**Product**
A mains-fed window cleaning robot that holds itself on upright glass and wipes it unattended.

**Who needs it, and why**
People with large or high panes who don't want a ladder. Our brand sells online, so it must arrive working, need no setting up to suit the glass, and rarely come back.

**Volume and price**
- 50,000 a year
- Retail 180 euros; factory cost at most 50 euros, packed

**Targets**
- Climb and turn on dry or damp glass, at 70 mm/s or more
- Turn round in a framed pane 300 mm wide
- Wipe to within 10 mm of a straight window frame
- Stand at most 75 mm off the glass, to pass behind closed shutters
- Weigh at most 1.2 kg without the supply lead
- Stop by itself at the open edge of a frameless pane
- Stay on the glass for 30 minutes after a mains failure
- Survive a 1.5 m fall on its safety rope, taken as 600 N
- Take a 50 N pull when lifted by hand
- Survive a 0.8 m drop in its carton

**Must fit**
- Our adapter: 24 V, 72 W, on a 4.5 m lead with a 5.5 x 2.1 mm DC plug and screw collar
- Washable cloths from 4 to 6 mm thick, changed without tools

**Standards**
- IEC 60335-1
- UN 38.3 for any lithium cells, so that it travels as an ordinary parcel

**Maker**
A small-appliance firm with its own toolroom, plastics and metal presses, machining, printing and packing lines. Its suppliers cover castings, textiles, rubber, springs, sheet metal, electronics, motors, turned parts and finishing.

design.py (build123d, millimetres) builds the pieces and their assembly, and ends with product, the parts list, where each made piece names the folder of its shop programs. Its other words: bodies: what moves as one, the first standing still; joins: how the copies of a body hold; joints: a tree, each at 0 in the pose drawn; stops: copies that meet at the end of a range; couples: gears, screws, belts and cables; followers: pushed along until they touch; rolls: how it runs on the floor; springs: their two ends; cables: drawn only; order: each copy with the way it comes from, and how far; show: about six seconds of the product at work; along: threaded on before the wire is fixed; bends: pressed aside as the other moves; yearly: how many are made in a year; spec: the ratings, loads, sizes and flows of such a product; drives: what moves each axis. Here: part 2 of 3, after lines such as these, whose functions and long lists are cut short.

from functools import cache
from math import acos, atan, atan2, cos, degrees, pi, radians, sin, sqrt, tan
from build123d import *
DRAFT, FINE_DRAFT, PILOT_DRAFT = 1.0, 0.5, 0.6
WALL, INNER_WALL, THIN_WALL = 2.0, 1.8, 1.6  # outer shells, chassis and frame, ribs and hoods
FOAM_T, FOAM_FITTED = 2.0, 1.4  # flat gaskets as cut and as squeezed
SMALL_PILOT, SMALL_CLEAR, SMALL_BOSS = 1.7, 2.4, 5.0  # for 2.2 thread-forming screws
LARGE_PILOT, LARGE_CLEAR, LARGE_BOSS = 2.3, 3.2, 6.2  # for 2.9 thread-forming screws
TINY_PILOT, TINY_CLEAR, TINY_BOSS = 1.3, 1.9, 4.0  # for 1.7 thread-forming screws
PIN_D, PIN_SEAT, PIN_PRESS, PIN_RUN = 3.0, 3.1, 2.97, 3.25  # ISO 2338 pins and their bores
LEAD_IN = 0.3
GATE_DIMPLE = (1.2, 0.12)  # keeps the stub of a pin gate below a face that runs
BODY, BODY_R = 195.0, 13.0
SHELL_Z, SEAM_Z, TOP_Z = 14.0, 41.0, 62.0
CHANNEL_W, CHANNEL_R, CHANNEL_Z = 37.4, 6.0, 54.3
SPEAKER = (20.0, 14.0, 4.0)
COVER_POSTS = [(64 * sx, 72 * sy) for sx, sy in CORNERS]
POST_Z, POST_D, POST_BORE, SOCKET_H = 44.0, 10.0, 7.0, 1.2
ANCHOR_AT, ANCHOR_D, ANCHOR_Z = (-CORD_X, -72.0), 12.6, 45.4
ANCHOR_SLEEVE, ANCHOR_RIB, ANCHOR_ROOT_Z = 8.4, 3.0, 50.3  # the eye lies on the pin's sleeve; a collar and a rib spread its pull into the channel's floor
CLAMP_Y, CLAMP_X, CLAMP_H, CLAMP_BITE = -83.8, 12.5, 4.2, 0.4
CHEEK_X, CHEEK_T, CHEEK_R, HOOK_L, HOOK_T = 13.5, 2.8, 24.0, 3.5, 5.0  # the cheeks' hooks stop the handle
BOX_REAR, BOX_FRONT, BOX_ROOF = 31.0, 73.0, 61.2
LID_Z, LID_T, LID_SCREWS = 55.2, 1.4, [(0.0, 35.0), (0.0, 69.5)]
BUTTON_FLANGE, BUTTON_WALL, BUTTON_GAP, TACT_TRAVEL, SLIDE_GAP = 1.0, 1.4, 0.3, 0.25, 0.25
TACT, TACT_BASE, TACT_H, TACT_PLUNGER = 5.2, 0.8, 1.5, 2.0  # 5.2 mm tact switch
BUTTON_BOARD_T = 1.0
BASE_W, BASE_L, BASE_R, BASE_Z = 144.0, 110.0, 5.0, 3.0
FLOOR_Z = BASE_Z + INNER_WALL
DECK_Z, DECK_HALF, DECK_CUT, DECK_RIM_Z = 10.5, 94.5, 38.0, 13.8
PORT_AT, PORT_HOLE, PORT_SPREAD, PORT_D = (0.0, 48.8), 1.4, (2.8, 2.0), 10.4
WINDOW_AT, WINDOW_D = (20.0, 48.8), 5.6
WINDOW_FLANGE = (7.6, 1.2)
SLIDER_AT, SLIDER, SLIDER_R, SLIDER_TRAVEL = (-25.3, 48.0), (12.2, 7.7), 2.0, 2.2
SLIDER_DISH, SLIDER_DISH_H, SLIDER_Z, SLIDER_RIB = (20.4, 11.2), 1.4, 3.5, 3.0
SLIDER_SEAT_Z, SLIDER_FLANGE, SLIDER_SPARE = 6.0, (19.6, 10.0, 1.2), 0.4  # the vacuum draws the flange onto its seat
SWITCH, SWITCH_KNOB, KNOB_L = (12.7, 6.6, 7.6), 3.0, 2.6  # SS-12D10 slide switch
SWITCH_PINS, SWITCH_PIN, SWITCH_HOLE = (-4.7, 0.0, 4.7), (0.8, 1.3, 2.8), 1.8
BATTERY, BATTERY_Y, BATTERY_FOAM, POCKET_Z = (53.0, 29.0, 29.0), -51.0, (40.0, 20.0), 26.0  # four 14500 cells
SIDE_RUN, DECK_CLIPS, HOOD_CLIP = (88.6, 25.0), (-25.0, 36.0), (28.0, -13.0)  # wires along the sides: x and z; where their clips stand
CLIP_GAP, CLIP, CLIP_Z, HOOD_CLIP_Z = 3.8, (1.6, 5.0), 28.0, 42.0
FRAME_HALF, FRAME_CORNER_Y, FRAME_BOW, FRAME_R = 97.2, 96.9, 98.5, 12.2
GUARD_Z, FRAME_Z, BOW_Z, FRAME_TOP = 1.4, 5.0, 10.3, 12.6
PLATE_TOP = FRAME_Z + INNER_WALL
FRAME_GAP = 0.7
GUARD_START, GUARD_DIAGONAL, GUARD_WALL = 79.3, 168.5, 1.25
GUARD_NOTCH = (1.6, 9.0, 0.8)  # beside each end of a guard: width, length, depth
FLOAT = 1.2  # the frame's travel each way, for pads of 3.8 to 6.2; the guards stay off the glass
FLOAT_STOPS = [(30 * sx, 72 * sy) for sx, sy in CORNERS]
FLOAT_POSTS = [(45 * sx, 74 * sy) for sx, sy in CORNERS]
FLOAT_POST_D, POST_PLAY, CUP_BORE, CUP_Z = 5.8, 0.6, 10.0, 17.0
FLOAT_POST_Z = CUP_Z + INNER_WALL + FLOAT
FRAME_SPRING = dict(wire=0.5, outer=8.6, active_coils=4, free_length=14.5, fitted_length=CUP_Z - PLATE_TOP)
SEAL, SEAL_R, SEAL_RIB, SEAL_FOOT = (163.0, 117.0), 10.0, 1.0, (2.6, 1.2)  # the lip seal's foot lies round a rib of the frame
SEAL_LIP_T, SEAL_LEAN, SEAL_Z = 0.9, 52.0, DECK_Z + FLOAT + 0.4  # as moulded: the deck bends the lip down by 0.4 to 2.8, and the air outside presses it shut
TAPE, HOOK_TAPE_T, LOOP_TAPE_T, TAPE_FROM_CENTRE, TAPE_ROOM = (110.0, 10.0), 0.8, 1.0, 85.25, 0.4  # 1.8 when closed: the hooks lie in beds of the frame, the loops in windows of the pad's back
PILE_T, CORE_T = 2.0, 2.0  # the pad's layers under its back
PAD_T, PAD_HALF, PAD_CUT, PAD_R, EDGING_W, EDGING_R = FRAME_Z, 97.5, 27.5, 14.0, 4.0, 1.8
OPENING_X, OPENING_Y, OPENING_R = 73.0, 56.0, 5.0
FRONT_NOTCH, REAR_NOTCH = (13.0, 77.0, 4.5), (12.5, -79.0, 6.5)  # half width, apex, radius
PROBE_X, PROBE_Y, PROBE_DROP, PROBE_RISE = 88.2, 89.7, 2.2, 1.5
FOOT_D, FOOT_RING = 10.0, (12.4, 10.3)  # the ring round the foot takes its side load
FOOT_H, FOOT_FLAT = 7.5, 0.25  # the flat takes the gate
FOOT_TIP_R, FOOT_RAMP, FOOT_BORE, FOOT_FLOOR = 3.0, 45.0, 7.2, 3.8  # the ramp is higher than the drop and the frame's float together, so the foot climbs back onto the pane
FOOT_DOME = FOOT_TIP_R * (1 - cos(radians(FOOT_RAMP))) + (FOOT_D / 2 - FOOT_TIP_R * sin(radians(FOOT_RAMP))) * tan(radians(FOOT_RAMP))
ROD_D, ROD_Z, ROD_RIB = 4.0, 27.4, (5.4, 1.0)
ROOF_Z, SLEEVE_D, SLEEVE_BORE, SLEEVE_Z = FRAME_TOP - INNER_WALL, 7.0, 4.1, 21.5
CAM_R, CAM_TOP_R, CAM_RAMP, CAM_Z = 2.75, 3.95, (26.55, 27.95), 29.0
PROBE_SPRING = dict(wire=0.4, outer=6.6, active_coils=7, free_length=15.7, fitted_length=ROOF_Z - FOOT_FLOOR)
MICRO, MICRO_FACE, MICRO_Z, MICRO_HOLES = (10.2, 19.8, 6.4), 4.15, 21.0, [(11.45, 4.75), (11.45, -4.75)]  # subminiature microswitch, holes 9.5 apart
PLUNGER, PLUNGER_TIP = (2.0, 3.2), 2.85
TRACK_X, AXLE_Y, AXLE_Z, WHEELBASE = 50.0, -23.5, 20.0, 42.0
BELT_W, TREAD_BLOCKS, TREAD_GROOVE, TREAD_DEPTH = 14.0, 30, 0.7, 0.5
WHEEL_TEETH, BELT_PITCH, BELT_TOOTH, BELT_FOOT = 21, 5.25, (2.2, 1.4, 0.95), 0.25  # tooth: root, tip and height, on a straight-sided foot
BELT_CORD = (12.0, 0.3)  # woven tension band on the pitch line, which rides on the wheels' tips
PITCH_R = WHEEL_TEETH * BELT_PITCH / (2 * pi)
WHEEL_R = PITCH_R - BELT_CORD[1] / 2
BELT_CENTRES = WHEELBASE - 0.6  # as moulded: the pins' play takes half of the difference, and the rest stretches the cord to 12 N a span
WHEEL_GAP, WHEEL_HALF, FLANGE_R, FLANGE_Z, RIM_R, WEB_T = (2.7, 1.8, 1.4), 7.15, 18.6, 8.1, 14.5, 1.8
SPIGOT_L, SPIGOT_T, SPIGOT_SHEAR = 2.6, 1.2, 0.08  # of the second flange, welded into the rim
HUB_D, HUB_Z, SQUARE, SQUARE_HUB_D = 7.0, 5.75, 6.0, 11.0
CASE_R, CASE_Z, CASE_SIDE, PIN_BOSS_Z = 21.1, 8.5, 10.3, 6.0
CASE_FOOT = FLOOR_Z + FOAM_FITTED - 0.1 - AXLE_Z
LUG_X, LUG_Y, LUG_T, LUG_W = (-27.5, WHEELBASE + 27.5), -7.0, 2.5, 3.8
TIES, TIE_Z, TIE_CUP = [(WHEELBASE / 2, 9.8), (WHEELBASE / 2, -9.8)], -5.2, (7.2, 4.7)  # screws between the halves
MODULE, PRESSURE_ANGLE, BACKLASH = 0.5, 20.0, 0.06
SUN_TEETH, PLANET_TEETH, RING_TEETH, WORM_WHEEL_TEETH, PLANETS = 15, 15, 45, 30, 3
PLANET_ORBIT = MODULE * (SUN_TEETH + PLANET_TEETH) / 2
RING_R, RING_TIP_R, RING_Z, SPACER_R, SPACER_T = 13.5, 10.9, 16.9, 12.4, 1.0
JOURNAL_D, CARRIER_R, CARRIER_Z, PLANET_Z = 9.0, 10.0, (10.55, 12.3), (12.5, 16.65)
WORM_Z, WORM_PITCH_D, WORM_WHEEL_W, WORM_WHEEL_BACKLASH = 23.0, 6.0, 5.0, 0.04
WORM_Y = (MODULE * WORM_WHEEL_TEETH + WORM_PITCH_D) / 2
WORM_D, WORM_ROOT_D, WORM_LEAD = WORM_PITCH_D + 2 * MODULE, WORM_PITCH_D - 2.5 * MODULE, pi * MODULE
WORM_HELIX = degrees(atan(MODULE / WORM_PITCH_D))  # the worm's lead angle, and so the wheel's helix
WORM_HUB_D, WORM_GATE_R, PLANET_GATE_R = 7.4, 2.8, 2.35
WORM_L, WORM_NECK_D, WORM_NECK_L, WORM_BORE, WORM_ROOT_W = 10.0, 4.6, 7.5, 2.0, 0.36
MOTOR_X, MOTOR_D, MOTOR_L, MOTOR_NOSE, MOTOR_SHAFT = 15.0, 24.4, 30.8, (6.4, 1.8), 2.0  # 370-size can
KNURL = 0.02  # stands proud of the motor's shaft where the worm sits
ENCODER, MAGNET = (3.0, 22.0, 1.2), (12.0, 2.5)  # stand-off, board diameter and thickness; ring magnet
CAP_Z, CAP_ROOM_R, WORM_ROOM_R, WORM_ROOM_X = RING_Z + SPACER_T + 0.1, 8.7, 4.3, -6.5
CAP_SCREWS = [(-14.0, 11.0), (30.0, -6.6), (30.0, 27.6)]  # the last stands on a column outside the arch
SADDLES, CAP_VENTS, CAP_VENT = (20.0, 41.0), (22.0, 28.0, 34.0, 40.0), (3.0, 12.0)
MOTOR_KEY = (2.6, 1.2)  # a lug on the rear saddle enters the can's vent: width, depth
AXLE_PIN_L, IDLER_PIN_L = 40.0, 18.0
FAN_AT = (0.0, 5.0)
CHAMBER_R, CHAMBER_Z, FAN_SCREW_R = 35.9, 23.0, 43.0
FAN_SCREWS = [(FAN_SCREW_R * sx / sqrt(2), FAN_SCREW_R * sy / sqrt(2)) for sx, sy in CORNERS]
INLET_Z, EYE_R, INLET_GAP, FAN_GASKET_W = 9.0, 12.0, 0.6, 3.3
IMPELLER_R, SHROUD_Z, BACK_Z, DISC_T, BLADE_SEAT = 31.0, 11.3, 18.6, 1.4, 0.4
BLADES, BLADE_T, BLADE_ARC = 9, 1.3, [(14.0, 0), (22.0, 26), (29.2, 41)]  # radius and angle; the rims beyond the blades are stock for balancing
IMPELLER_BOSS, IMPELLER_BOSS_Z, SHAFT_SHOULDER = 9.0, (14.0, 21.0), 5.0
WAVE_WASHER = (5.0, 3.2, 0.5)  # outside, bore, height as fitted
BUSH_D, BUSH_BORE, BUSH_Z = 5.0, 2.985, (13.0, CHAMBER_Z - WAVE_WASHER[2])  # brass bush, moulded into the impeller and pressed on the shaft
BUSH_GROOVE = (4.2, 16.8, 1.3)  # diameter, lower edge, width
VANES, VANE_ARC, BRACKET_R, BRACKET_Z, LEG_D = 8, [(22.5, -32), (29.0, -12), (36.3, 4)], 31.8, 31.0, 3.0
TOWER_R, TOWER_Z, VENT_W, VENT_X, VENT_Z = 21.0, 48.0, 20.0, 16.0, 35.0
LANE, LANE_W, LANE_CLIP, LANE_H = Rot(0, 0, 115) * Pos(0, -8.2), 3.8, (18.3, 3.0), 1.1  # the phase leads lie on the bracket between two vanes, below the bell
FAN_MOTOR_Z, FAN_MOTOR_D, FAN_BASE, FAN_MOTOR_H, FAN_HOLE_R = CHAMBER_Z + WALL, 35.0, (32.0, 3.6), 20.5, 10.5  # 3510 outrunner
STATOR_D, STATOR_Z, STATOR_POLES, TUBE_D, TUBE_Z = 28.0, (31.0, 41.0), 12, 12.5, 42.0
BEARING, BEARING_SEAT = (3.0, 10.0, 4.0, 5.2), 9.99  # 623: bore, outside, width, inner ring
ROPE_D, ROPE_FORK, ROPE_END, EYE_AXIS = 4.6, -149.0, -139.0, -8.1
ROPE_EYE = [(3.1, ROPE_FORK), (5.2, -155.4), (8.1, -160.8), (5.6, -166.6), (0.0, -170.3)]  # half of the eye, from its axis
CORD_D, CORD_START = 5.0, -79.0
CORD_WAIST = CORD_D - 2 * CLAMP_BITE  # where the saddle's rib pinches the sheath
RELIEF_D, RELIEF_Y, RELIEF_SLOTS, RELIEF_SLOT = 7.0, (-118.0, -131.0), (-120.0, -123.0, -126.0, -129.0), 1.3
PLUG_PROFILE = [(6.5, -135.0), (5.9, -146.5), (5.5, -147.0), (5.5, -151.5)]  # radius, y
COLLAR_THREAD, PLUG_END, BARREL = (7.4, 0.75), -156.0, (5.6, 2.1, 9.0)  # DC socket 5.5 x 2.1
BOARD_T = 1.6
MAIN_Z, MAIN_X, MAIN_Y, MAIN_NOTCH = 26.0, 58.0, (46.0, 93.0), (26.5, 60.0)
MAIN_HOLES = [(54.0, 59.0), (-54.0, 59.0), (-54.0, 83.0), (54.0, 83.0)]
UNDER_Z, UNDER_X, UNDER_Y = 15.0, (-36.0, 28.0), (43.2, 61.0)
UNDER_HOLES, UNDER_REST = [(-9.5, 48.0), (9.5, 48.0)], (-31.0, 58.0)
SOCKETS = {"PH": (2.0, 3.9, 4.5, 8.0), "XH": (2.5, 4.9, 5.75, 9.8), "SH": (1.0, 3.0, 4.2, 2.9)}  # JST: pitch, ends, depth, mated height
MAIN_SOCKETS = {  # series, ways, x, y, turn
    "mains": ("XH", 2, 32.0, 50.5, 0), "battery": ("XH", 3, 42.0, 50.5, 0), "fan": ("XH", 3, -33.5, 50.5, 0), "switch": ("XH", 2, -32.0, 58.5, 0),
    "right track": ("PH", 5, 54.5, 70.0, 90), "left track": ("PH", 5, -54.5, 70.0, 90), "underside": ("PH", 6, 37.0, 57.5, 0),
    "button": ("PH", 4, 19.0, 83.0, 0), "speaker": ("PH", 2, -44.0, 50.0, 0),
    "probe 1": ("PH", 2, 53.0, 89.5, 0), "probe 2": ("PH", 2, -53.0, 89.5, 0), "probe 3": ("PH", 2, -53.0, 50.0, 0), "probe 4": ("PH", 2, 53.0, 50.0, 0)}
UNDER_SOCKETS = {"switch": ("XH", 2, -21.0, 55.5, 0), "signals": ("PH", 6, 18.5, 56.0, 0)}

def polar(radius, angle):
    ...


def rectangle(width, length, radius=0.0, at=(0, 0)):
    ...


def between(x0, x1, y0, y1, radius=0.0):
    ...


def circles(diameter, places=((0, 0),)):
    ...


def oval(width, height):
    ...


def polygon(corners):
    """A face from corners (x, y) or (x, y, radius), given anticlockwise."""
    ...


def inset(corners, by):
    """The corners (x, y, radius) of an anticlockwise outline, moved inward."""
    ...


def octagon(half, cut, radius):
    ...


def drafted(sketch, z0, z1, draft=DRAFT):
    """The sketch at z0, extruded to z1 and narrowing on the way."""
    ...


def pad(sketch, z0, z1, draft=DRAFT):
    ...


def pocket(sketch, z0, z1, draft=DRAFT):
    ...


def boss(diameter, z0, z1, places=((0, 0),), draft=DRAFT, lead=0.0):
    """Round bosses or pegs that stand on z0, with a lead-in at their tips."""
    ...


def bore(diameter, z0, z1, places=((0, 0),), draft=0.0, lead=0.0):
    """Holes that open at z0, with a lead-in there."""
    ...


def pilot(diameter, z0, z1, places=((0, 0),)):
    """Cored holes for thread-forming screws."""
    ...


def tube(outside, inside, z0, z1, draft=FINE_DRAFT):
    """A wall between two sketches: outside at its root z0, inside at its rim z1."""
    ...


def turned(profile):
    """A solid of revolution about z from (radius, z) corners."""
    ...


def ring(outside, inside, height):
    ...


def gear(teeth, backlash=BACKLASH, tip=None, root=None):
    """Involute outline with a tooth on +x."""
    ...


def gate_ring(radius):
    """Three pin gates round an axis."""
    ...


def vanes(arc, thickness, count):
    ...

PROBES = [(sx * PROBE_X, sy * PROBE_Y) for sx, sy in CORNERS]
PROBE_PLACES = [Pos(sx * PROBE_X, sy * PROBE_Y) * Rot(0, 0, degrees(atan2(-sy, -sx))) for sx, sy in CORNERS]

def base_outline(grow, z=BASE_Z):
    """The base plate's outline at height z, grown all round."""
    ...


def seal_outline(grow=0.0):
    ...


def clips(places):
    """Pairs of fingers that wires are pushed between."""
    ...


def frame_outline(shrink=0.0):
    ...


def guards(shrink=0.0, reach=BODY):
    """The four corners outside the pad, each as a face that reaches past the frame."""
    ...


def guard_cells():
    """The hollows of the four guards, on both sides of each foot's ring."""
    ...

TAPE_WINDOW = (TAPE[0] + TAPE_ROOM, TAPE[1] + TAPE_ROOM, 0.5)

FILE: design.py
def tape_places():
    return [Rot(0, 0, turn) * Pos(0, TAPE_FROM_CENTRE) for turn in range(0, 360, 90)]


def make_lower_frame():
    towers = [(place * Pos(*hole)).position for place in PROBE_PLACES for hole in MICRO_HOLES]
    with BuildPart() as frame:
        pad(frame_outline(), BOW_Z, GUARD_Z, FINE_DRAFT)
        pad(frame_outline(), BOW_Z, FRAME_TOP, FINE_DRAFT)
        # chamfer over the bowed front and rear
        with BuildSketch(Plane.YZ):
            Polygon((FRAME_HALF - 0.1, FRAME_TOP), (FRAME_BOW + 0.1, BOW_Z + 0.3), (FRAME_BOW + 0.1, FRAME_TOP), align=None)
            mirror(about=Plane.YZ)
        extrude(amount=BODY, both=True, mode=Mode.SUBTRACT)
        # the pad's room between the guards, and the tray above the plate
        with BuildPart(mode=Mode.SUBTRACT):
            pad(rectangle(2 * BODY - 2, 2 * BODY - 2), FRAME_Z, GUARD_Z, 0)
            pocket(guards(), FRAME_Z, GUARD_Z, FINE_DRAFT)
        with BuildPart(mode=Mode.SUBTRACT):
            pad(rectangle(2 * (FRAME_HALF - INNER_WALL), 2 * (FRAME_HALF - INNER_WALL)), FRAME_TOP, PLATE_TOP)
            pocket(guards(-0.15), PLATE_TOP, FRAME_TOP, FINE_DRAFT)
        pocket(guard_cells(), GUARD_Z, ROOF_Z, FINE_DRAFT)
        bore(FOOT_RING[1], GUARD_Z, ROOF_Z, PROBES, FINE_DRAFT)
        for turn, side in ((turn, side) for turn in range(0, 360, 90) for side in (1, -1)):
            notch = between(side * (GUARD_START - GUARD_NOTCH[0]), side * (GUARD_START - 0.1), FRAME_HALF - GUARD_NOTCH[1], FRAME_BOW + 1)
            pocket(Rot(0, 0, turn) * notch, FRAME_Z, FRAME_Z + GUARD_NOTCH[2], 0)
        pocket(base_outline(FRAME_GAP, FRAME_Z), FRAME_Z, PLATE_TOP, 0)
        # the seal's rib, probe sleeves, switch towers, guide posts and stops
        add(tube(seal_outline(), seal_outline(-SEAL_RIB), PLATE_TOP, PLATE_TOP + SEAL_FOOT[1]))
        boss(SLEEVE_D, FRAME_TOP, SLEEVE_Z, PROBES)
        bore(SLEEVE_BORE, ROOF_Z, SLEEVE_Z, PROBES, FINE_DRAFT)
        boss(SMALL_BOSS + 0.2, PLATE_TOP, MICRO_Z, towers)
        pilot(SMALL_PILOT, MICRO_Z, PLATE_TOP + 3, towers)
        boss(FLOAT_POST_D + 0.2, PLATE_TOP, FLOAT_POST_Z, FLOAT_POSTS, FINE_DRAFT, LEAD_IN)
        pilot(LARGE_PILOT, FLOAT_POST_Z, PLATE_TOP + 1, FLOAT_POSTS)
        boss(3, PLATE_TOP, DECK_Z - FLOAT, FLOAT_STOPS)
        # driver holes for the cover's screws and beds for the hook tape
        bore(POST_BORE, FRAME_Z, PLATE_TOP, COVER_POSTS)
        for place in tape_places():
            pocket(place * rectangle(*TAPE_WINDOW), FRAME_Z, FRAME_Z + HOOK_TAPE_T, 0)
    return frame.part


PAD_OUTLINE = octagon(PAD_HALF, PAD_CUT, PAD_R)
PAD_OPENING = [
    (OPENING_X, -OPENING_Y, OPENING_R), (OPENING_X, OPENING_Y, OPENING_R),
    (FRONT_NOTCH[0], OPENING_Y, OPENING_R), (0, *FRONT_NOTCH[1:]), (-FRONT_NOTCH[0], OPENING_Y, OPENING_R),
    (-OPENING_X, OPENING_Y, OPENING_R), (-OPENING_X, -OPENING_Y, OPENING_R),
    (-REAR_NOTCH[0], -OPENING_Y, OPENING_R), (0, *REAR_NOTCH[1:]), (REAR_NOTCH[0], -OPENING_Y, OPENING_R)]


PAD_CUT_LINES = inset(PAD_OUTLINE, EDGING_W), inset(PAD_OPENING, -EDGING_W)


def make_pad():
    return ring(*map(polygon, PAD_CUT_LINES), PILE_T)


def make_pad_core():
    return ring(*map(polygon, PAD_CUT_LINES), CORE_T)


def make_pad_back():  # lies on the frame all round the tapes
    with BuildPart() as back:
        add(ring(*map(polygon, PAD_CUT_LINES), LOOP_TAPE_T))
        for place in tape_places():
            pocket(place * rectangle(*TAPE_WINDOW), 0, LOOP_TAPE_T, 0)
    return back.part


def edging(free, sewn):
    """Binding round an edge of the pad: rounded on its free side."""
    free, sewn = polygon(free), polygon(sewn)
    with BuildPart() as band:
        add(ring(*sorted((free, sewn), key=lambda face: -face.area), PAD_T))
        sole = band.faces().sort_by(Axis.Z)[0]
        fillet((sole.outer_wire() if free.area > sewn.area else sole.inner_wires()[0]).edges(), EDGING_R)
    return band.part


def make_outer_edging():
    return edging(PAD_OUTLINE, inset(PAD_OUTLINE, EDGING_W))


def make_inner_edging():
    return edging(PAD_OPENING, inset(PAD_OPENING, -EDGING_W))


def sheet(outline, thickness):
    with BuildPart() as part:
        extrude(outline, thickness)
    return part.part


def make_tape(thickness):
    return sheet(rectangle(*TAPE, 0.5), thickness)


def make_frame_seal():
    root = PLATE_TOP + SEAL_FOOT[1]
    reach = SEAL_FOOT[0] + (SEAL_Z - root) * tan(radians(SEAL_LEAN))
    with BuildPart() as seal:
        pad(seal_outline(reach), SEAL_Z, root, SEAL_LEAN)
        pocket(seal_outline(reach - SEAL_LIP_T / cos(radians(SEAL_LEAN))), SEAL_Z, root, SEAL_LEAN)
        add(drafted(seal_outline(reach - SEAL_LIP_T), SEAL_Z, root, 0), mode=Mode.INTERSECT)
        add(Pos(0, 0, PLATE_TOP) * ring(seal_outline(SEAL_FOOT[0]), seal_outline(), SEAL_FOOT[1]))
    return seal.part


def coil(spring):
    return ring(circles(spring["outer"]), circles(spring["outer"] - 2 * spring["wire"]), spring["fitted_length"])


def make_frame_spring():
    return coil(FRAME_SPRING)


def make_probe_spring():
    return coil(PROBE_SPRING)


def make_probe():
    blend = Vector(0, FOOT_TIP_R) + Vector(polar(FOOT_TIP_R, FOOT_RAMP - 90))
    with BuildPart() as probe:
        with BuildSketch(Plane.XZ):
            with BuildLine():
                RadiusArc((0, 0), blend, -FOOT_TIP_R)
                Polyline(blend, (FOOT_D / 2, FOOT_DOME), (FOOT_D / 2 - 0.05, FOOT_H), (0, FOOT_H), (0, 0))
            make_face()
        revolve(axis=Axis.Z)
        pocket(between(FOOT_D / 2 - FOOT_FLAT, FOOT_D, -FOOT_D, FOOT_D), FOOT_H, 0, FINE_DRAFT)
        # spring seat, rod and the ribs that stop it under the sleeve
        bore(FOOT_BORE + 0.4, FOOT_H, FOOT_FLOOR, draft=DRAFT)
        boss(ROD_D, FOOT_FLOOR, ROD_Z, draft=FINE_DRAFT, lead=LEAD_IN)
        with PolarLocations(0, 2, 0, 180):
            pad(rectangle(*ROD_RIB), FOOT_FLOOR, ROOF_Z - PROBE_RISE, FINE_DRAFT)
        pilot(TINY_PILOT, ROD_Z, ROD_Z - 6)
    return probe.part


def make_probe_cam():  # stop ring and switch cam in one
    bottom, socket = SLEEVE_Z + PROBE_DROP, ROD_D / 2 - 0.18
    return turned([(socket + 0.06, bottom), (CAM_R - 0.05, bottom), (CAM_R, CAM_RAMP[0]), (CAM_TOP_R, CAM_RAMP[1]), (CAM_TOP_R, CAM_Z),
                   (TINY_CLEAR / 2, CAM_Z), (TINY_CLEAR / 2, ROD_Z), (socket, ROD_Z)])


def make_slider():
    flange_z = SLIDER_SEAT_Z + SLIDER_FLANGE[2]
    with BuildPart() as slider:
        pad(rectangle(*SLIDER, SLIDER_R), SLIDER_SEAT_Z, SLIDER_Z, 0)
        chamfer(slider.edges().group_by(Axis.Z)[0], LEAD_IN)
        pad(rectangle(*SLIDER_FLANGE[:2], 1), SLIDER_SEAT_Z, flange_z)
        with GridLocations(SLIDER_RIB, 0, 3, 1):
            pad(rectangle(1.3, SLIDER[1] - 2.6, 0.6), SLIDER_Z, SLIDER_Z - 0.4, 30)
        pocket(rectangle(SWITCH_KNOB + 0.1, SWITCH_KNOB + 0.1), flange_z, UNDER_Z - SWITCH[2] - KNOB_L - 0.1, 0)
    return slider.part


def make_window():
    r, flange = WINDOW_D / 2 - 0.05, WINDOW_FLANGE[0] / 2
    return turned([(0, BASE_Z), (r - LEAD_IN, BASE_Z), (r, BASE_Z + LEAD_IN), (r, FLOOR_Z), (flange, FLOOR_Z), (flange, FLOOR_Z + WINDOW_FLANGE[1]), (0, FLOOR_Z + WINDOW_FLANGE[1])])


PORT_GASKET = (PORT_D + 1.2, PORT_D - 4.8)


def make_port_gasket():
    return ring(circles(PORT_GASKET[0]), circles(PORT_GASKET[1]), FOAM_T)


def make_battery_foam():
    return sheet(rectangle(*BATTERY_FOAM, 2), FOAM_T)


# ================================================================ track unit
TRACK_GASKET = (2 * CASE_R + WHEELBASE, 2 * CASE_Z, 3.05)  # opening and web


def arch(radius, foot):
    return polygon([(-radius, foot), (WHEELBASE + radius, foot), (WHEELBASE + radius, radius, radius), (-radius, radius, radius)])


def case_half(side):
    """What both halves of a track case share: arch, side wall and lugs. side: 1 outboard, -1 inboard."""
    with BuildPart() as half:
        pad(arch(CASE_R + INNER_WALL + 0.1, CASE_FOOT), 0, side * CASE_SIDE)
        pocket(arch(CASE_R, CASE_FOOT - 2), 0, side * CASE_Z, FINE_DRAFT)
        for x, root in zip(LUG_X, (-CASE_R - 1, WHEELBASE + CASE_R + 1)):
            pad(between(root, x + (3.2 if x > 0 else -3.2), LUG_Y, LUG_Y + LUG_T), 0, side * LUG_W, FINE_DRAFT)
            with Locations(Pos(x, LUG_Y) * Rot(90, 0, 0)):
                Cylinder(LARGE_CLEAR / 2, 4 * LUG_T, mode=Mode.SUBTRACT)
    return half.part

def make_inner_case():
    axles, (column_x, column_y) = [(0, 0), (WHEELBASE, 0)], CAP_SCREWS[2]
    with BuildPart() as case:
        add(case_half(-1))
        boss(HUB_D, -CASE_Z, -PIN_BOSS_Z, axles)
        bore(PIN_PRESS, -PIN_BOSS_Z, -IDLER_PIN_L / 2, axles, lead=LEAD_IN)
        boss(TIE_CUP[0], -CASE_Z, TIE_Z + 1, TIES)
        bore(SMALL_BOSS, TIE_Z + 1, TIE_Z, TIES)
        bore(TIE_CUP[1], -CASE_SIDE, TIE_Z - INNER_WALL, TIES, DRAFT)
        bore(SMALL_CLEAR, TIE_Z, -CASE_SIDE, TIES)
        pad(polygon([(column_x - 3, CASE_R + 1), (column_x + 3, CASE_R + 1), (column_x + 3, column_y + 3, 2.9), (column_x - 3, column_y + 3, 2.9)]), 0, -INNER_WALL)
        bore(SMALL_CLEAR, 0, -INNER_WALL, [CAP_SCREWS[2]])
    return case.part


def make_outer_case():
    column_x, column_y = CAP_SCREWS[2]
    with BuildPart() as case:
        add(case_half(1))
        boss(HUB_D, CASE_Z, PIN_BOSS_Z, [(WHEELBASE, 0)])
        bore(PIN_SEAT, PIN_BOSS_Z, IDLER_PIN_L / 2 + 0.1, [(WHEELBASE, 0)], lead=LEAD_IN)
        boss(SMALL_BOSS + 0.1, CASE_Z, TIE_Z, TIES, FINE_DRAFT)
        pilot(SMALL_PILOT, TIE_Z, CASE_Z - 2, TIES)
        # ring gear, with the spacer's seat and the carrier's bearing
        boss(2 * RING_R, CASE_SIDE, CAP_Z, draft=FINE_DRAFT)
        pocket(gear(RING_TEETH, -BACKLASH, MODULE * (RING_TEETH / 2 + 1.25), RING_TIP_R), CASE_SIDE, RING_Z, 0)
        bore(2 * SPACER_R + 0.2, CAP_Z, RING_Z)
        bore(JOURNAL_D + 0.25, CASE_SIDE, CASE_Z, lead=LEAD_IN)
        # motor saddles
        with BuildPart():
            for x in SADDLES:
                pad(between(x - 0.8, x + 0.8, WORM_Y - MOTOR_D / 2 - 1, CASE_R + 1.5), CASE_SIDE, CAP_Z - 0.5, FINE_DRAFT)
            with Locations(Pos(MOTOR_X + MOTOR_L / 2, WORM_Y, WORM_Z) * Rot(0, 90, 0)):
                Cylinder(MOTOR_D / 2, MOTOR_L, mode=Mode.SUBTRACT)
        pad(rectangle(THIN_WALL - 0.1, MOTOR_KEY[0], at=(SADDLES[1], WORM_Y)), CASE_SIDE, WORM_Z - MOTOR_D / 2 + MOTOR_KEY[1])
        # bosses for the cap; the upper one is a column that also joins the halves
        boss(SMALL_BOSS + 0.2, CASE_SIDE, CAP_Z, CAP_SCREWS[:2])
        boss(SMALL_BOSS + 0.4, 0, CAP_Z, CAP_SCREWS[2:], FINE_DRAFT)
        pad(between(column_x - 1, column_x + 1, CASE_R + 1, column_y), 0, CASE_SIDE, FINE_DRAFT)
        pilot(SMALL_PILOT, CAP_Z, CASE_SIDE, CAP_SCREWS)
        pilot(SMALL_PILOT, 0, CASE_Z - 1, CAP_SCREWS[2:])
    return case.part


def tunnel(radius, x0, x1):
    """A drafted vault along the motor's axis, standing on the cap's face."""
    with BuildPart() as vault:
        with BuildSketch(Plane.YZ.offset(x0 - 1)):
            with BuildLine():
                crown = ThreePointArc((WORM_Y + radius, WORM_Z), (WORM_Y, WORM_Z + radius), (WORM_Y - radius, WORM_Z))
                Polyline(crown @ 1, (WORM_Y - radius - 0.1, CAP_Z), (WORM_Y + radius + 0.1, CAP_Z), crown @ 0)
            make_face()
        extrude(amount=x1 - x0 + 2)
        add(drafted(between(x0, x1, -BODY, BODY), CAP_Z, WORM_Z + radius + 1, FINE_DRAFT), mode=Mode.INTERSECT)
    return vault.part


def make_gear_cap():
    roof, motor_end = WORM_Z + WORM_WHEEL_W / 2 + 0.3, MOTOR_X + MOTOR_L
    pin_end = AXLE_PIN_L - IDLER_PIN_L / 2 + 0.1
    with BuildPart() as cap:
        with BuildSketch(Plane.XY.offset(CAP_Z)):
            Circle(RING_R - 0.1)
            with Locations(*CAP_SCREWS):
                Circle(SMALL_BOSS / 2 + 0.2)
            Polygon((0, 0), (0, WORM_Y + WORM_ROOM_R + THIN_WALL), (CAP_SCREWS[0][0], CAP_SCREWS[0][1] + 2.6), (CAP_SCREWS[0][0] - 2.6, CAP_SCREWS[0][1]), (-RING_R + 0.2, 0), align=None)
            add(between(CAP_SCREWS[1][0] - 2.6, CAP_SCREWS[1][0] + 2.6, CAP_SCREWS[1][1], CAP_SCREWS[2][1]))
        extrude(amount=THIN_WALL)
        boss(2 * (CAP_ROOM_R + THIN_WALL), CAP_Z, roof + THIN_WALL)
        boss(HUB_D - 0.4, roof, pin_end + 1.2)
        add([tunnel(WORM_ROOM_R + THIN_WALL, WORM_ROOM_X - THIN_WALL, MOTOR_X), tunnel(MOTOR_D / 2 + THIN_WALL, MOTOR_X - THIN_WALL - 0.2, motor_end + THIN_WALL + 0.2)])
        bore(2 * CAP_ROOM_R, CAP_Z, roof, draft=DRAFT)
        bore(PIN_SEAT, roof, pin_end, lead=LEAD_IN)
        add([tunnel(WORM_ROOM_R, WORM_ROOM_X, motor_end + 4), tunnel(MOTOR_D / 2, MOTOR_X - 0.2, motor_end + 0.2)], mode=Mode.SUBTRACT)
        bore(SMALL_CLEAR, CAP_Z, CAP_Z + THIN_WALL, CAP_SCREWS)
        for x in CAP_VENTS:
            pocket(rectangle(*CAP_VENT, 1, (x, WORM_Y)), WORM_Z + MOTOR_D / 2 + WALL, WORM_Z + MOTOR_D / 4)
    return cap.part


def mirrored(part):
    with BuildPart() as other:
        add(part.mirror(Plane.XY))
    return other.part


def make_left_inner_case():
    return mirrored(make_inner_case())


def make_left_outer_case():
    return mirrored(make_outer_case())


def make_left_gear_cap():
    return mirrored(make_gear_cap())


def tooth(root, tip, height):
    """A belt tooth or tread groove that points to -y from y = 0."""
    return polygon([(-root / 2, 0.3), (-root / 2, 0), (-tip / 2, -height), (tip / 2, -height), (root / 2, 0), (root / 2, 0.3)])


def wheel_rim():
    """Toothed rim with its web, a flange at +z and a seat for the other at -z."""
    with BuildPart() as wheel:
        with BuildSketch(Plane.XY.offset(WHEEL_HALF)) as teeth:
            Circle(WHEEL_R)
            with Locations(*[Rot(0, 0, 360 * k / WHEEL_TEETH) * Pos(0, WHEEL_R) for k in range(WHEEL_TEETH)]):
                add(Pos(0, -0.1) * polygon([(-WHEEL_GAP[0] / 2 - 0.1, 0.3), (-WHEEL_GAP[1] / 2, 0.1 - WHEEL_GAP[2]), (WHEEL_GAP[1] / 2, 0.1 - WHEEL_GAP[2]), (WHEEL_GAP[0] / 2 + 0.1, 0.3)]), mode=Mode.SUBTRACT)
        pad(teeth.sketch_local, WHEEL_HALF, -WHEEL_HALF, FINE_DRAFT)
        boss(2 * FLANGE_R, WHEEL_HALF, FLANGE_Z)
        bore(2 * RIM_R, FLANGE_Z, WEB_T / 2, draft=DRAFT)
        bore(2 * RIM_R, -WHEEL_HALF, SPIGOT_L + 0.2 - WHEEL_HALF)
        bore(2 * RIM_R - 0.4, SPIGOT_L + 0.2 - WHEEL_HALF, -WEB_T / 2, draft=DRAFT)
        boss(HUB_D, -WEB_T / 2, -HUB_Z)
    return wheel.part


def make_drive_wheel():
    with BuildPart() as wheel:
        add(wheel_rim())
        boss(SQUARE_HUB_D, WEB_T / 2, FLANGE_Z)
        pocket(rectangle(SQUARE + 0.1, SQUARE + 0.1, 0.6), FLANGE_Z, WEB_T / 2, FINE_DRAFT)
        bore(PIN_RUN, -HUB_Z, WEB_T / 2, lead=LEAD_IN)
    return wheel.part


def make_wheel_flange():  # goes on after the belt
    seat, inside, tip = RIM_R + SPIGOT_SHEAR / 2, RIM_R - SPIGOT_T, SPIGOT_L - WHEEL_HALF
    return turned([(inside - 0.06, -FLANGE_Z), (FLANGE_R - 0.02, -FLANGE_Z), (FLANGE_R, -WHEEL_HALF), (seat, -WHEEL_HALF), (seat, tip - LEAD_IN), (seat - LEAD_IN, tip), (inside, tip)])


def make_idler():
    with BuildPart() as wheel:
        add(wheel_rim())
        boss(HUB_D, WEB_T / 2, HUB_Z)
        bore(PIN_RUN, -HUB_Z, HUB_Z, lead=LEAD_IN)
    return wheel.part


def belt_place(radius, share, turn_radius):
    """The place at this share of the way round the belt, from above the idler toward the drive wheel's top; local y points outward."""
    half_turn = pi * turn_radius
    back, run = divmod(2 * share * (BELT_CENTRES + half_turn), BELT_CENTRES + half_turn)
    along = Pos(BELT_CENTRES / 2 - run, radius) if run <= BELT_CENTRES else Pos(-BELT_CENTRES / 2, 0) * Rot(0, 0, 180 * (run - BELT_CENTRES) / half_turn) * Pos(0, radius)
    return Pos(WHEELBASE / 2, 0) * Rot(0, 0, 180 * back) * along


def belt_loop(radius):
    return Pos(WHEELBASE / 2, 0) * oval(BELT_CENTRES + 2 * radius, 2 * radius)


def make_belt_cord():
    width, thickness = BELT_CORD
    with BuildPart() as cord:
        pad(belt_loop(PITCH_R + thickness / 2) - belt_loop(PITCH_R - thickness / 2), -width / 2, width / 2, 0)
    return cord.part


def make_belt():
    belt_teeth = WHEEL_TEETH + round(2 * WHEELBASE / BELT_PITCH)
    with BuildPart() as belt:
        with BuildSketch():
            add(belt_loop(AXLE_Z))
            add(belt_loop(WHEEL_R), mode=Mode.SUBTRACT)
            with Locations(*[belt_place(WHEEL_R - BELT_FOOT, k / belt_teeth, PITCH_R) for k in range(belt_teeth)]):
                add(tooth(*BELT_TOOTH))
            with Locations(*[belt_place(AXLE_Z, (k + 0.5) / TREAD_BLOCKS, AXLE_Z) for k in range(TREAD_BLOCKS)]):
                add(tooth(TREAD_GROOVE + 0.3, TREAD_GROOVE - 0.2, TREAD_DEPTH), mode=Mode.SUBTRACT)
        extrude(amount=BELT_W / 2, both=True)
        add(Pos(0, 0, -TREAD_GROOVE / 2) * ring(belt_loop(AXLE_Z + 1), belt_loop(AXLE_Z - TREAD_DEPTH + 0.1), TREAD_GROOVE), mode=Mode.SUBTRACT)
        add(make_belt_cord(), mode=Mode.SUBTRACT)
    return belt.part


PLANET_ANGLES = [360 * k / PLANETS for k in range(PLANETS)]


def make_carrier():
    with BuildPart() as carrier:
        boss(2 * CARRIER_R, CARRIER_Z[1], CARRIER_Z[0])
        boss(JOURNAL_D, CARRIER_Z[0], FLANGE_Z + 0.1, draft=0)
        pad(rectangle(SQUARE, SQUARE, 0.8), FLANGE_Z + 0.1, WEB_T / 2 + 0.5, FINE_DRAFT)
        boss(PIN_D, CARRIER_Z[1], PLANET_Z[1], [polar(PLANET_ORBIT, a) for a in PLANET_ANGLES], FINE_DRAFT, LEAD_IN)
        pad(rectangle(SQUARE - 0.12, SQUARE - 0.12, 0.8), WEB_T / 2 + 0.5, WEB_T / 2 + 0.2, 45)
        bore(PIN_RUN + 0.1, CARRIER_Z[1], 0, draft=PILOT_DRAFT, lead=LEAD_IN)
    return carrier.part


def make_planet():
    with BuildPart() as planet:
        pad(gear(PLANET_TEETH), *PLANET_Z, 0)
        bore(PIN_RUN - 0.05, *PLANET_Z, lead=LEAD_IN)
        bore(GATE_DIMPLE[0], PLANET_Z[1], PLANET_Z[1] - GATE_DIMPLE[1], gate_ring(PLANET_GATE_R))
    return planet.part


SUN_NECK_D = MODULE * (SUN_TEETH + 2) + 0.2


def worm_wheel_body(rim):
    """The worm wheel round this rim, with the sun gear on its hub."""
    low, high = WORM_Z - WORM_WHEEL_W / 2, WORM_Z + WORM_WHEEL_W / 2
    with BuildPart() as wheel:
        add(rim)
        boss(SUN_NECK_D + 0.1, low, RING_Z + 0.1, draft=FINE_DRAFT)
        pad(gear(SUN_TEETH), RING_Z + 0.1, PLANET_Z[0], 0)
        add(tube(circles(11), circles(WORM_HUB_D), high, low + WALL, DRAFT), mode=Mode.SUBTRACT)
        bore(GATE_DIMPLE[0], high, high - GATE_DIMPLE[1], gate_ring(WORM_GATE_R))
        bore(PIN_RUN - 0.05, high, PLANET_Z[0], lead=LEAD_IN)
        bore(PIN_RUN + 0.2, PLANET_Z[0], CAP_Z + 1, draft=DRAFT)
    return wheel.part


def make_worm_wheel():
    low = WORM_Z - WORM_WHEEL_W / 2
    twist = degrees(WORM_WHEEL_W * tan(radians(WORM_HELIX)) / (MODULE * WORM_WHEEL_TEETH / 2))  # right-handed, as the worm is
    teeth = Pos(0, 0, low) * Rot(0, 0, -twist / 2) * gear(WORM_WHEEL_TEETH, WORM_WHEEL_BACKLASH).face()
    return worm_wheel_body(Solid.extrude_linear_with_rotation(teeth, (0, 0, low), (0, 0, WORM_WHEEL_W), twist))


def make_gear_spacer():
    return ring(circles(2 * SPACER_R), circles(SUN_NECK_D + 0.7), SPACER_T)


def make_worm():  # single start, right-handed; z = 0 is the middle of the thread, and the neck points to +z
    half, flank = WORM_L / 2, tan(radians(PRESSURE_ANGLE))
    root, over = WORM_ROOT_D / 2, WORM_D / 2 + 0.1
    with BuildPart() as groove:
        with BuildLine():
            path = Helix(WORM_LEAD, WORM_LEAD, root)
        with BuildSketch(Plane.XZ):
            mouth = WORM_ROOT_W / 2 + (over - root) * flank
            Polygon((root, -WORM_ROOT_W / 2), (over, -mouth), (over, mouth), (root, WORM_ROOT_W / 2), align=None)
        sweep(path=path, is_frenet=True)
    with BuildPart() as worm:
        add(turned([(WORM_BORE / 2, -half), (WORM_D / 2, -half), (WORM_D / 2, half), (WORM_NECK_D / 2, half), (WORM_NECK_D / 2, half + WORM_NECK_L),
                    (WORM_BORE / 2 + LEAD_IN, half + WORM_NECK_L), (WORM_BORE / 2, half + WORM_NECK_L - LEAD_IN)]).rotate(Axis.Z, 40))
        for k in range(-4, 4):
            add(Pos(0, 0, k * WORM_LEAD) * groove.part, mode=Mode.SUBTRACT)
    return worm.part


def make_track_gasket():
    length, width, web = TRACK_GASKET
    return ring(rectangle(width + 2 * web, length + 2 * web, web + 0.5), rectangle(width, length, 0.5), FOAM_T)


# ================================================================ suction fan
FAN_GASKET = (2 * CHAMBER_R - 0.6, 2 * (CHAMBER_R - FAN_GASKET_W) - 0.6)


def make_fan_gasket():
    return ring(circles(FAN_GASKET[0]), circles(FAN_GASKET[1]), FOAM_T)


def make_fan_inlet():
    outside, foot, top, eye = CHAMBER_R - 0.2, FLOOR_Z + FOAM_FITTED, INLET_Z + THIN_WALL, EYE_R + DISC_T + INLET_GAP
    return turned([(eye + LEAD_IN, INLET_Z), (outside - WALL, INLET_Z), (outside - WALL + 0.05, foot), (outside - LEAD_IN, foot), (outside - 0.05, foot + LEAD_IN), (outside, top), (eye, top), (eye, INLET_Z + LEAD_IN)])


def bush_body():
    r, (low, high), (groove_d, groove_z, groove_w) = BUSH_D / 2, BUSH_Z, BUSH_GROOVE
    return turned([(0, low), (r, low), (r, groove_z), (groove_d / 2, groove_z), (groove_d / 2, groove_z + groove_w), (r, groove_z + groove_w), (r, high), (0, high)])


def make_impeller_bush():  # knurled where the impeller grips it
    with BuildPart() as bush:
        add(bush_body())
        bore(BUSH_BORE, BUSH_Z[1], BUSH_Z[0], lead=LEAD_IN)
    return bush.part


def make_impeller():
    with BuildPart() as impeller:
        boss(2 * IMPELLER_R, BACK_Z, BACK_Z + DISC_T)
        pad(vanes(BLADE_ARC, BLADE_T, BLADES), BACK_Z, SHROUD_Z + DISC_T - BLADE_SEAT)
        for z in IMPELLER_BOSS_Z:
            boss(IMPELLER_BOSS, BACK_Z, z, draft=4)
        add(bush_body(), mode=Mode.SUBTRACT)
    return impeller.part


def make_impeller_shroud():
    top = SHROUD_Z + DISC_T
    with BuildPart() as shroud:
        add(turned([(EYE_R, INLET_Z + 0.5), (EYE_R + DISC_T - 0.1, INLET_Z + 0.5), (EYE_R + DISC_T, SHROUD_Z), (IMPELLER_R, SHROUD_Z), (IMPELLER_R, top), (EYE_R + 0.6, top), (EYE_R + 0.05, top - 0.8)]))
        pocket(vanes(BLADE_ARC, BLADE_T - 0.1, BLADES), top, top - BLADE_SEAT, 0)
    return shroud.part


def eared(radius):
    """The round outline of the hood, with four screw ears."""
    with BuildSketch() as outline:
        Circle(radius)
        with PolarLocations(FAN_SCREW_R - 3, 4, 45):
            SlotCenterToCenter(6, LARGE_BOSS + 0.4)
    return outline.sketch


FAN_HOLES = [polar(FAN_HOLE_R, a) for a in (90, 210, 330)]


def make_motor_bracket():
    with BuildPart() as bracket:
        add(tube(circles(2 * (CHAMBER_R + THIN_WALL + 0.1)), circles(2 * CHAMBER_R + 0.2), CHAMBER_Z, BRACKET_Z, DRAFT))
        boss(2 * BRACKET_R, CHAMBER_Z, FAN_MOTOR_Z)
        pad(vanes(VANE_ARC, BLADE_T + 0.1, VANES), CHAMBER_Z, BRACKET_Z)
        boss(LARGE_BOSS, CHAMBER_Z, BRACKET_Z, FAN_SCREWS, FINE_DRAFT)
        with PolarLocations(0, 4, 45):
            pad(between(CHAMBER_R + 1, FAN_SCREW_R - 2, -1.2, 1.2), CHAMBER_Z, BRACKET_Z, FINE_DRAFT)
        # legs that centre the bracket in the chamber and press the inlet on its gasket
        boss(LEG_D, CHAMBER_Z, INLET_Z + THIN_WALL, [polar(CHAMBER_R - LEG_D / 2 - 0.15, a) for a in range(0, 360, 90)], FINE_DRAFT, LEAD_IN)
        for a in range(0, 360, 90):
            pad(Rot(0, 0, a) * between(BRACKET_R - 1, CHAMBER_R + 1, -2, 2), CHAMBER_Z, FAN_MOTOR_Z - 0.2)
        bore(LARGE_CLEAR, CHAMBER_Z, BRACKET_Z, FAN_SCREWS, FINE_DRAFT)
        bore(TUBE_D + 0.1, FAN_MOTOR_Z, CHAMBER_Z, lead=LEAD_IN)
        bore(2.9, FAN_MOTOR_Z, CHAMBER_Z, FAN_HOLES)
        # way of the phase leads: two fingers beside the motor, and a notch in the wall
        for side in (1, -1):
            pad(LANE * rectangle(LANE_CLIP[1], DISC_T, 0.5, (LANE_CLIP[0], side * (LANE_W + DISC_T) / 2)), FAN_MOTOR_Z, FAN_MOTOR_Z + LANE_CLIP[1])
        pocket(LANE * between(BRACKET_R, FAN_SCREW_R, -LANE_W / 2, LANE_W / 2), BRACKET_Z, FAN_MOTOR_Z)
    return bracket.part


def hood_windows():
    return [between(side * VENT_X, side * (TOWER_R + 6), -VENT_W / 2, VENT_W / 2, 2) for side in (1, -1)]


def make_fan_hood():
    with BuildPart() as hood:
        pad(eared(CHAMBER_R + THIN_WALL), BRACKET_Z, BRACKET_Z + THIN_WALL, 0)
        boss(2 * (TOWER_R + THIN_WALL), BRACKET_Z, TOWER_Z + THIN_WALL)
        bore(2 * TOWER_R, BRACKET_Z, TOWER_Z, draft=DRAFT, lead=2 * LEAD_IN)
        bore(LARGE_CLEAR, BRACKET_Z, BRACKET_Z + THIN_WALL, FAN_SCREWS)
        pad(clips([(side * HOOD_CLIP[0], HOOD_CLIP[1]) for side in (1, -1)]), BRACKET_Z + THIN_WALL, HOOD_CLIP_Z, FINE_DRAFT)
        # a tongue fills the bracket's notch and holds the phase leads down
        tongue = (circles(2 * (CHAMBER_R + THIN_WALL) - 0.2) - circles(2 * CHAMBER_R)) & (LANE * between(0, FAN_SCREW_R, 0.2 - LANE_W / 2, LANE_W / 2 - 0.2))
        pad(tongue, BRACKET_Z, FAN_MOTOR_Z + LANE_H)
        for window in hood_windows():
            pocket(window, TOWER_Z + WALL, VENT_Z, 3)
    return hood.part


# ================================================================ boards
def board(outline, holes, thickness=BOARD_T, hole=SMALL_CLEAR):
    with BuildPart() as laminate:
        extrude(polygon(outline), thickness)
        bore(hole, 0, thickness, holes)
    return laminate.part


def board_corners(x0, x1, y0, y1):
    return [(x0, y0, 1), (x1, y0, 1), (x1, y1, 1), (x0, y1, 1)]


MAIN_OUTLINE = [(-MAIN_X, MAIN_Y[0], 1), (-MAIN_NOTCH[0], MAIN_Y[0], 1), (-MAIN_NOTCH[0], MAIN_NOTCH[1], 1), (MAIN_NOTCH[0], MAIN_NOTCH[1], 1),
                (MAIN_NOTCH[0], MAIN_Y[0], 1), (MAIN_X, MAIN_Y[0], 1), (MAIN_X, MAIN_Y[1], 1), (-MAIN_X, MAIN_Y[1], 1)]
UNDER_OUTLINE = board_corners(*UNDER_X, *UNDER_Y)
BUTTON_OUTLINE = board_corners(-CHEEK_X + 0.5, CHEEK_X - 0.5, BOX_REAR + 0.5, BOX_FRONT)


def make_main_board():
    return board(MAIN_OUTLINE, MAIN_HOLES)


def make_underside_board():
    with BuildPart() as laminate:
        add(board(UNDER_OUTLINE, UNDER_HOLES))
        bore(SWITCH_HOLE, 0, BOARD_T, [(SLIDER_AT[0] + x, SLIDER_AT[1]) for x in SWITCH_PINS])
    return laminate.part


def make_button_board():
    return board(BUTTON_OUTLINE, LID_SCREWS, BUTTON_BOARD_T, TINY_CLEAR)


# ================================================================ bought parts
@cache
def screw(diameter, length, head=None):
    """Thread-forming pan head screw."""
    r, head_r, height = diameter / 2, (head or 1.9 * diameter) / 2, 0.83 * diameter
    flange = [(head_r, 0), (head_r, 0.7), (0.95 * diameter, 0.7)] if head else [(head_r, 0)]
    with BuildPart() as part:
        add(turned([(0, -length), (0.2 * r, -length), (r, 0.8 * diameter - length), (r, 0), *flange, (0.95 * diameter, 0.58 * height), (0.62 * diameter, height), (0, height)]))
        with PolarLocations(0, 2, 0, 180):
            pocket(rectangle(diameter, 0.22 * diameter), height, 0.45 * height, 0)
    return part.part


def make_motor_screw():  # ISO 7045 M2.5 x 5
    return turned([(0, -5), (0.95, -5), (1.25, -4.7), (1.25, 0), (2.5, 0), (2.5, 0.94), (1.45, 2.1), (0, 2.1)])


def make_wave_washer():
    return ring(circles(WAVE_WASHER[0]), circles(WAVE_WASHER[1]), WAVE_WASHER[2])


def pin(length, diameter=PIN_D):
    r, end = diameter / 2, diameter / 10
    return turned([(0, 0), (r - end, 0), (r, end), (r, length - end), (r - end, length), (0, length)])


def make_track_motor():  # shaft toward +z, front face at z = 0, Hall board on the tail
    board_z, shaft = -MOTOR_L - ENCODER[0], MOTOR_SHAFT / 2 + 0.03
    with BuildPart() as motor:
        add(turned([(shaft, MOTOR_NOSE[1]), (shaft, board_z - ENCODER[2]), (ENCODER[1] / 2, board_z - ENCODER[2]), (ENCODER[1] / 2, board_z), (MOTOR_NOSE[0] / 2, board_z),
                    (MOTOR_NOSE[0] / 2, -MOTOR_L), (MOTOR_D / 2, -MOTOR_L), (MOTOR_D / 2, -0.8), (MOTOR_D / 2 - 0.8, 0), (MOTOR_NOSE[0] / 2, 0), (MOTOR_NOSE[0] / 2, MOTOR_NOSE[1])]))
        pad(rectangle(3.4, 10, at=(ENCODER[1] / 2 - 2.9, 0)), board_z - ENCODER[2], board_z - ENCODER[2] - 5, 0)
        vent_z = MOTOR_X - SADDLES[1]
        pocket(rectangle(2 * MOTOR_KEY[1] + 0.4, MOTOR_KEY[0] + 0.1, at=(-MOTOR_D / 2, 0)), vent_z - 1.5, vent_z + 1.5, 0)
    return motor.part


def make_track_motor_shaft():
    r, tail, tip = MOTOR_SHAFT / 2, -MOTOR_L - ENCODER[0] - ENCODER[2] - 0.2, MOTOR_X + WORM_L / 2 - 0.5
    return turned([(0, tail - MAGNET[1]), (MAGNET[0] / 2, tail - MAGNET[1]), (MAGNET[0] / 2, tail), (r, tail), (r, tip - WORM_L), (r + KNURL, tip - WORM_L), (r + KNURL, tip - 0.2), (r - 0.2, tip), (0, tip)])


def make_fan_stator():
    with BuildPart() as stator:
        boss(FAN_BASE[0], FAN_MOTOR_Z, FAN_MOTOR_Z + FAN_BASE[1], draft=0)
        boss(TUBE_D, CHAMBER_Z, TUBE_Z, draft=0)
        with BuildSketch(Plane.XY.offset(STATOR_Z[0])):
            Circle(STATOR_D / 2)
            with PolarLocations(STATOR_D / 2 - 2.5, STATOR_POLES):
                Rectangle(7, 1.2, mode=Mode.SUBTRACT)
        extrude(amount=STATOR_Z[1] - STATOR_Z[0])
        bore(BEARING[1] - 1.6, CHAMBER_Z, TUBE_Z)
        bore(BEARING_SEAT, CHAMBER_Z, CHAMBER_Z + BEARING[2])
        bore(BEARING_SEAT, TUBE_Z, TUBE_Z - BEARING[2])
        bore(2.5, FAN_MOTOR_Z, FAN_MOTOR_Z + FAN_BASE[1], FAN_HOLES)
    return stator.part


def make_fan_rotor():
    top, r, inside = FAN_MOTOR_Z + FAN_MOTOR_H, FAN_MOTOR_D / 2, STATOR_D / 2 + 0.4
    with BuildPart() as rotor:
        add(turned([(0, BUSH_Z[0]), (PIN_D / 2 - LEAD_IN, BUSH_Z[0]), (PIN_D / 2, BUSH_Z[0] + LEAD_IN), (PIN_D / 2, TUBE_Z), (SHAFT_SHOULDER / 2, TUBE_Z), (SHAFT_SHOULDER / 2, TUBE_Z + 1),
                    (inside, TUBE_Z + 1), (inside, STATOR_Z[0] - 1), (r, STATOR_Z[0] - 1), (r, top - 1.5), (r - 1.5, top), (0, top)]))
        bore(6, top, TUBE_Z + 1, [polar(9.5, a) for a in range(0, 360, 60)])
    return rotor.part


def make_bearing_inner():
    return ring(circles(BEARING[3]), circles(BEARING[0]), BEARING[2])


def make_bearing_outer():
    return ring(circles(BEARING[1]), circles(BEARING[3] + 0.2), BEARING[2])


def make_battery():
    with BuildPart() as pack:
        with BuildSketch(Plane.YZ):
            RectangleRounded(*BATTERY[1:], BATTERY[1] / 4, align=(Align.CENTER, Align.MIN))
        extrude(amount=BATTERY[0] / 2, both=True)
        fillet(pack.edges().group_by(Axis.X)[0] + pack.edges().group_by(Axis.X)[-1], 1.5)
    return pack.part


def make_speaker():
    with BuildPart() as speaker:
        pad(rectangle(SPEAKER[0] + 2, SPEAKER[1], 3), 0, SPEAKER[2] / 2, 0)
        boss(10, SPEAKER[2] / 2, SPEAKER[2], draft=0)
    return speaker.part


def make_microswitch():  # lying on its side; the probe's axis is the origin
    with BuildPart() as switch:
        pad(between(MICRO_FACE, MICRO_FACE + MICRO[0], -MICRO[1] / 2, MICRO[1] / 2, 0.8), 0, MICRO[2], 0)
        for y in (-8, 0, 8):
            pad(rectangle(6.6, 0.6, at=(MICRO_FACE + MICRO[0], y)), MICRO[2] / 2 - 1, MICRO[2] / 2 + 1, 0)
        pocket(rectangle(6, PLUNGER[0] + 0.1, at=(MICRO_FACE, 0)), (MICRO[2] - PLUNGER[1] - 0.1) / 2, (MICRO[2] + PLUNGER[1] + 0.1) / 2, 0)
        bore(SMALL_CLEAR - 0.05, 0, MICRO[2], MICRO_HOLES)
    return switch.part


def make_microswitch_plunger():
    return sheet(between(PLUNGER_TIP, MICRO_FACE + 1.5, -PLUNGER[0] / 2, PLUNGER[0] / 2, 0.6), PLUNGER[1])


def make_slide_switch():  # hangs under z = 0
    with BuildPart() as switch:
        pad(rectangle(*SWITCH[:2]), 0, -SWITCH[2], 0)
        for x in SWITCH_PINS:
            pad(rectangle(*SWITCH_PIN[:2], at=(x, 0)), 0, SWITCH_PIN[2], 0)
        pocket(rectangle(SWITCH_KNOB + SLIDER_TRAVEL + 0.1, SWITCH_KNOB + 0.1), -SWITCH[2], -SWITCH[2] + 2, 0)
    return switch.part


def make_slide_switch_knob():
    return sheet(rectangle(SWITCH_KNOB, SWITCH_KNOB), KNOB_L + 1.95)


def make_tact_switch():
    with BuildPart() as switch:
        pad(rectangle(TACT, TACT, 0.8), 0, TACT_BASE + 0.3, 0)
        bore(TACT_PLUNGER + 0.1, TACT_BASE + 0.3, TACT_H - TACT_BASE - TACT_TRAVEL)
    return switch.part


def make_tact_plunger():
    return sheet(circles(TACT_PLUNGER), TACT_BASE)

@cache
def socket(series, ways):
    """A JST socket with its keyed plug in it."""
    pitch, ends, depth, height = SOCKETS[series]
    length = (ways - 1) * pitch + ends
    with BuildPart() as part:
        pad(rectangle(length, depth), 0, 0.75 * height, 0)
        pad(rectangle(length - 1, depth - 1.2), 0, height, 0)
        pocket(rectangle(length / 3, 1, at=(0, depth / 2)), 0.75 * height, 0.25 * height, 0)
    return part.part


def socket_place(entry, z):
    return Pos(entry[2], entry[3], z) * Rot(0, 0, entry[4])


def sockets(series, ways):
    """Every socket of one kind, on the main and the underside board."""
    mounted = [(e, MAIN_Z) for e in MAIN_SOCKETS.values()] + [(e, UNDER_Z) for e in UNDER_SOCKETS.values()]
    return [socket_place(e, z + BOARD_T) * socket(series, ways) for e, z in mounted if e[:2] == (series, ways)]


def make_tether():
    eye = [(EYE_AXIS + x, y) for x, y in ROPE_EYE] + [(EYE_AXIS - x, y) for x, y in ROPE_EYE[-2::-1]]
    knot_r = (ANCHOR_SLEEVE + ROPE_D) / 2 + 0.15
    with BuildPart() as rope:
        with BuildLine():
            Line((eye[0][0], ANCHOR_AT[1] - knot_r), eye[0])
            Spline(*eye, tangents=[(0, -1), (0, 1)])
            Line(eye[-1], (eye[-1][0], ROPE_END))
        with BuildSketch(Plane((eye[0][0], ANCHOR_AT[1] - knot_r, 0), x_dir=(0, 0, 1), z_dir=(0, -1, 0))):
            Circle(ROPE_D / 2)
        sweep()
        with Locations(ANCHOR_AT):  # spliced eye round the anchor pin
            Torus(knot_r, ROPE_D / 2 + 0.05)
    return rope.part


def make_power_tail():  # along z, which points to the rear
    thread_r, pitch = COLLAR_THREAD[0] / 2, COLLAR_THREAD[1]
    shoulder, end = -PLUG_PROFILE[-1][1], -PLUG_END
    crests = [point for k in range(5) for point in ((thread_r - 0.35, shoulder + (k + 0.5) * pitch), (thread_r, shoulder + (k + 1) * pitch))]
    waist = [(d / 2, side * THIN_WALL / 2 - CLAMP_Y) for side, d in ((-1, CORD_D), (-1, CORD_WAIST), (1, CORD_WAIST), (1, CORD_D))]
    with BuildPart() as tail:
        add(turned([(0, -CORD_START), (CORD_D / 2, -CORD_START), *waist, (CORD_D / 2, -RELIEF_Y[0]), (RELIEF_D / 2, -RELIEF_Y[0]), (RELIEF_D / 2, -RELIEF_Y[1]),
                    *[(r, -y) for r, y in PLUG_PROFILE], (thread_r - 0.35, shoulder), *crests, (thread_r - 0.35, end), (BARREL[0] / 2, end), (BARREL[0] / 2, end - BARREL[2]),
                    (BARREL[1] / 2, end - BARREL[2]), (BARREL[1] / 2, end - 3), (0, end - 3)]))
        fillet(tail.edges().filter_by(GeomType.CIRCLE).sort_by(SortBy.RADIUS)[-1], 4)
        for k, y in enumerate(RELIEF_SLOTS):
            with BuildSketch(Plane.XY.offset(-y - RELIEF_SLOT / 2)):
                Circle(RELIEF_D)
                Circle(CORD_D / 2 + 0.1, mode=Mode.SUBTRACT)
                Rectangle(2, 3 * RELIEF_D, rotation=90 * k, mode=Mode.SUBTRACT)
            extrude(amount=RELIEF_SLOT, mode=Mode.SUBTRACT)
    return tail.part


# ================================================================ places
RIGHT, LEFT = (Plane((side * TRACK_X, AXLE_Y, AXLE_Z), x_dir=(0, 1, 0), z_dir=(1, 0, 0)).location for side in (1, -1))
UNITS = [RIGHT, LEFT * Rot(180, 0, 0)]  # for pieces that both track units share
FLIP = Rot(180, 0, 0)
FAN = Pos(*FAN_AT)
MOTOR_PLACES = [unit * Pos(MOTOR_X, WORM_Y, side * WORM_Z) * Rot(0, -90, 0) * Rot(0, 0, 90 - 90 * side) for unit, side in ((RIGHT, 1), (LEFT, -1))]
WORM_PLACES = [unit * Pos(0, WORM_Y, side * WORM_Z) * Rot(0, 90, 0) * Rot(0, 0, 90) for unit, side in ((RIGHT, 1), (LEFT, -1))]
CHANNEL_WALL_X = CHANNEL_W / 2 - (TOP_Z + 1 - CHANNEL_Z) * tan(radians(FINE_DRAFT))
SLIDER_X = SLIDER_AT[0] - SLIDER_TRAVEL / 2
BUTTON_BOARD_TOP = LID_Z + LID_T + BUTTON_BOARD_T


def on_units(places, z, flip=False):
    """Screws along the axles of both track units, heads outboard, or inboard if flipped."""
    return [unit * Pos(x, y, side * z) * Rot(180 * ((side < 0) != flip), 0, 0) for unit, side in ((RIGHT, 1), (LEFT, -1)) for x, y in places]


if __name__ == "__main__":
    belt, drive_wheel, idler, carrier, planet = make_belt(), make_drive_wheel(), make_idler(), make_carrier(), make_planet()
    worm, worm_wheel, gear_spacer, track_gasket = make_worm(), make_worm_wheel(), make_gear_spacer(), make_track_gasket()
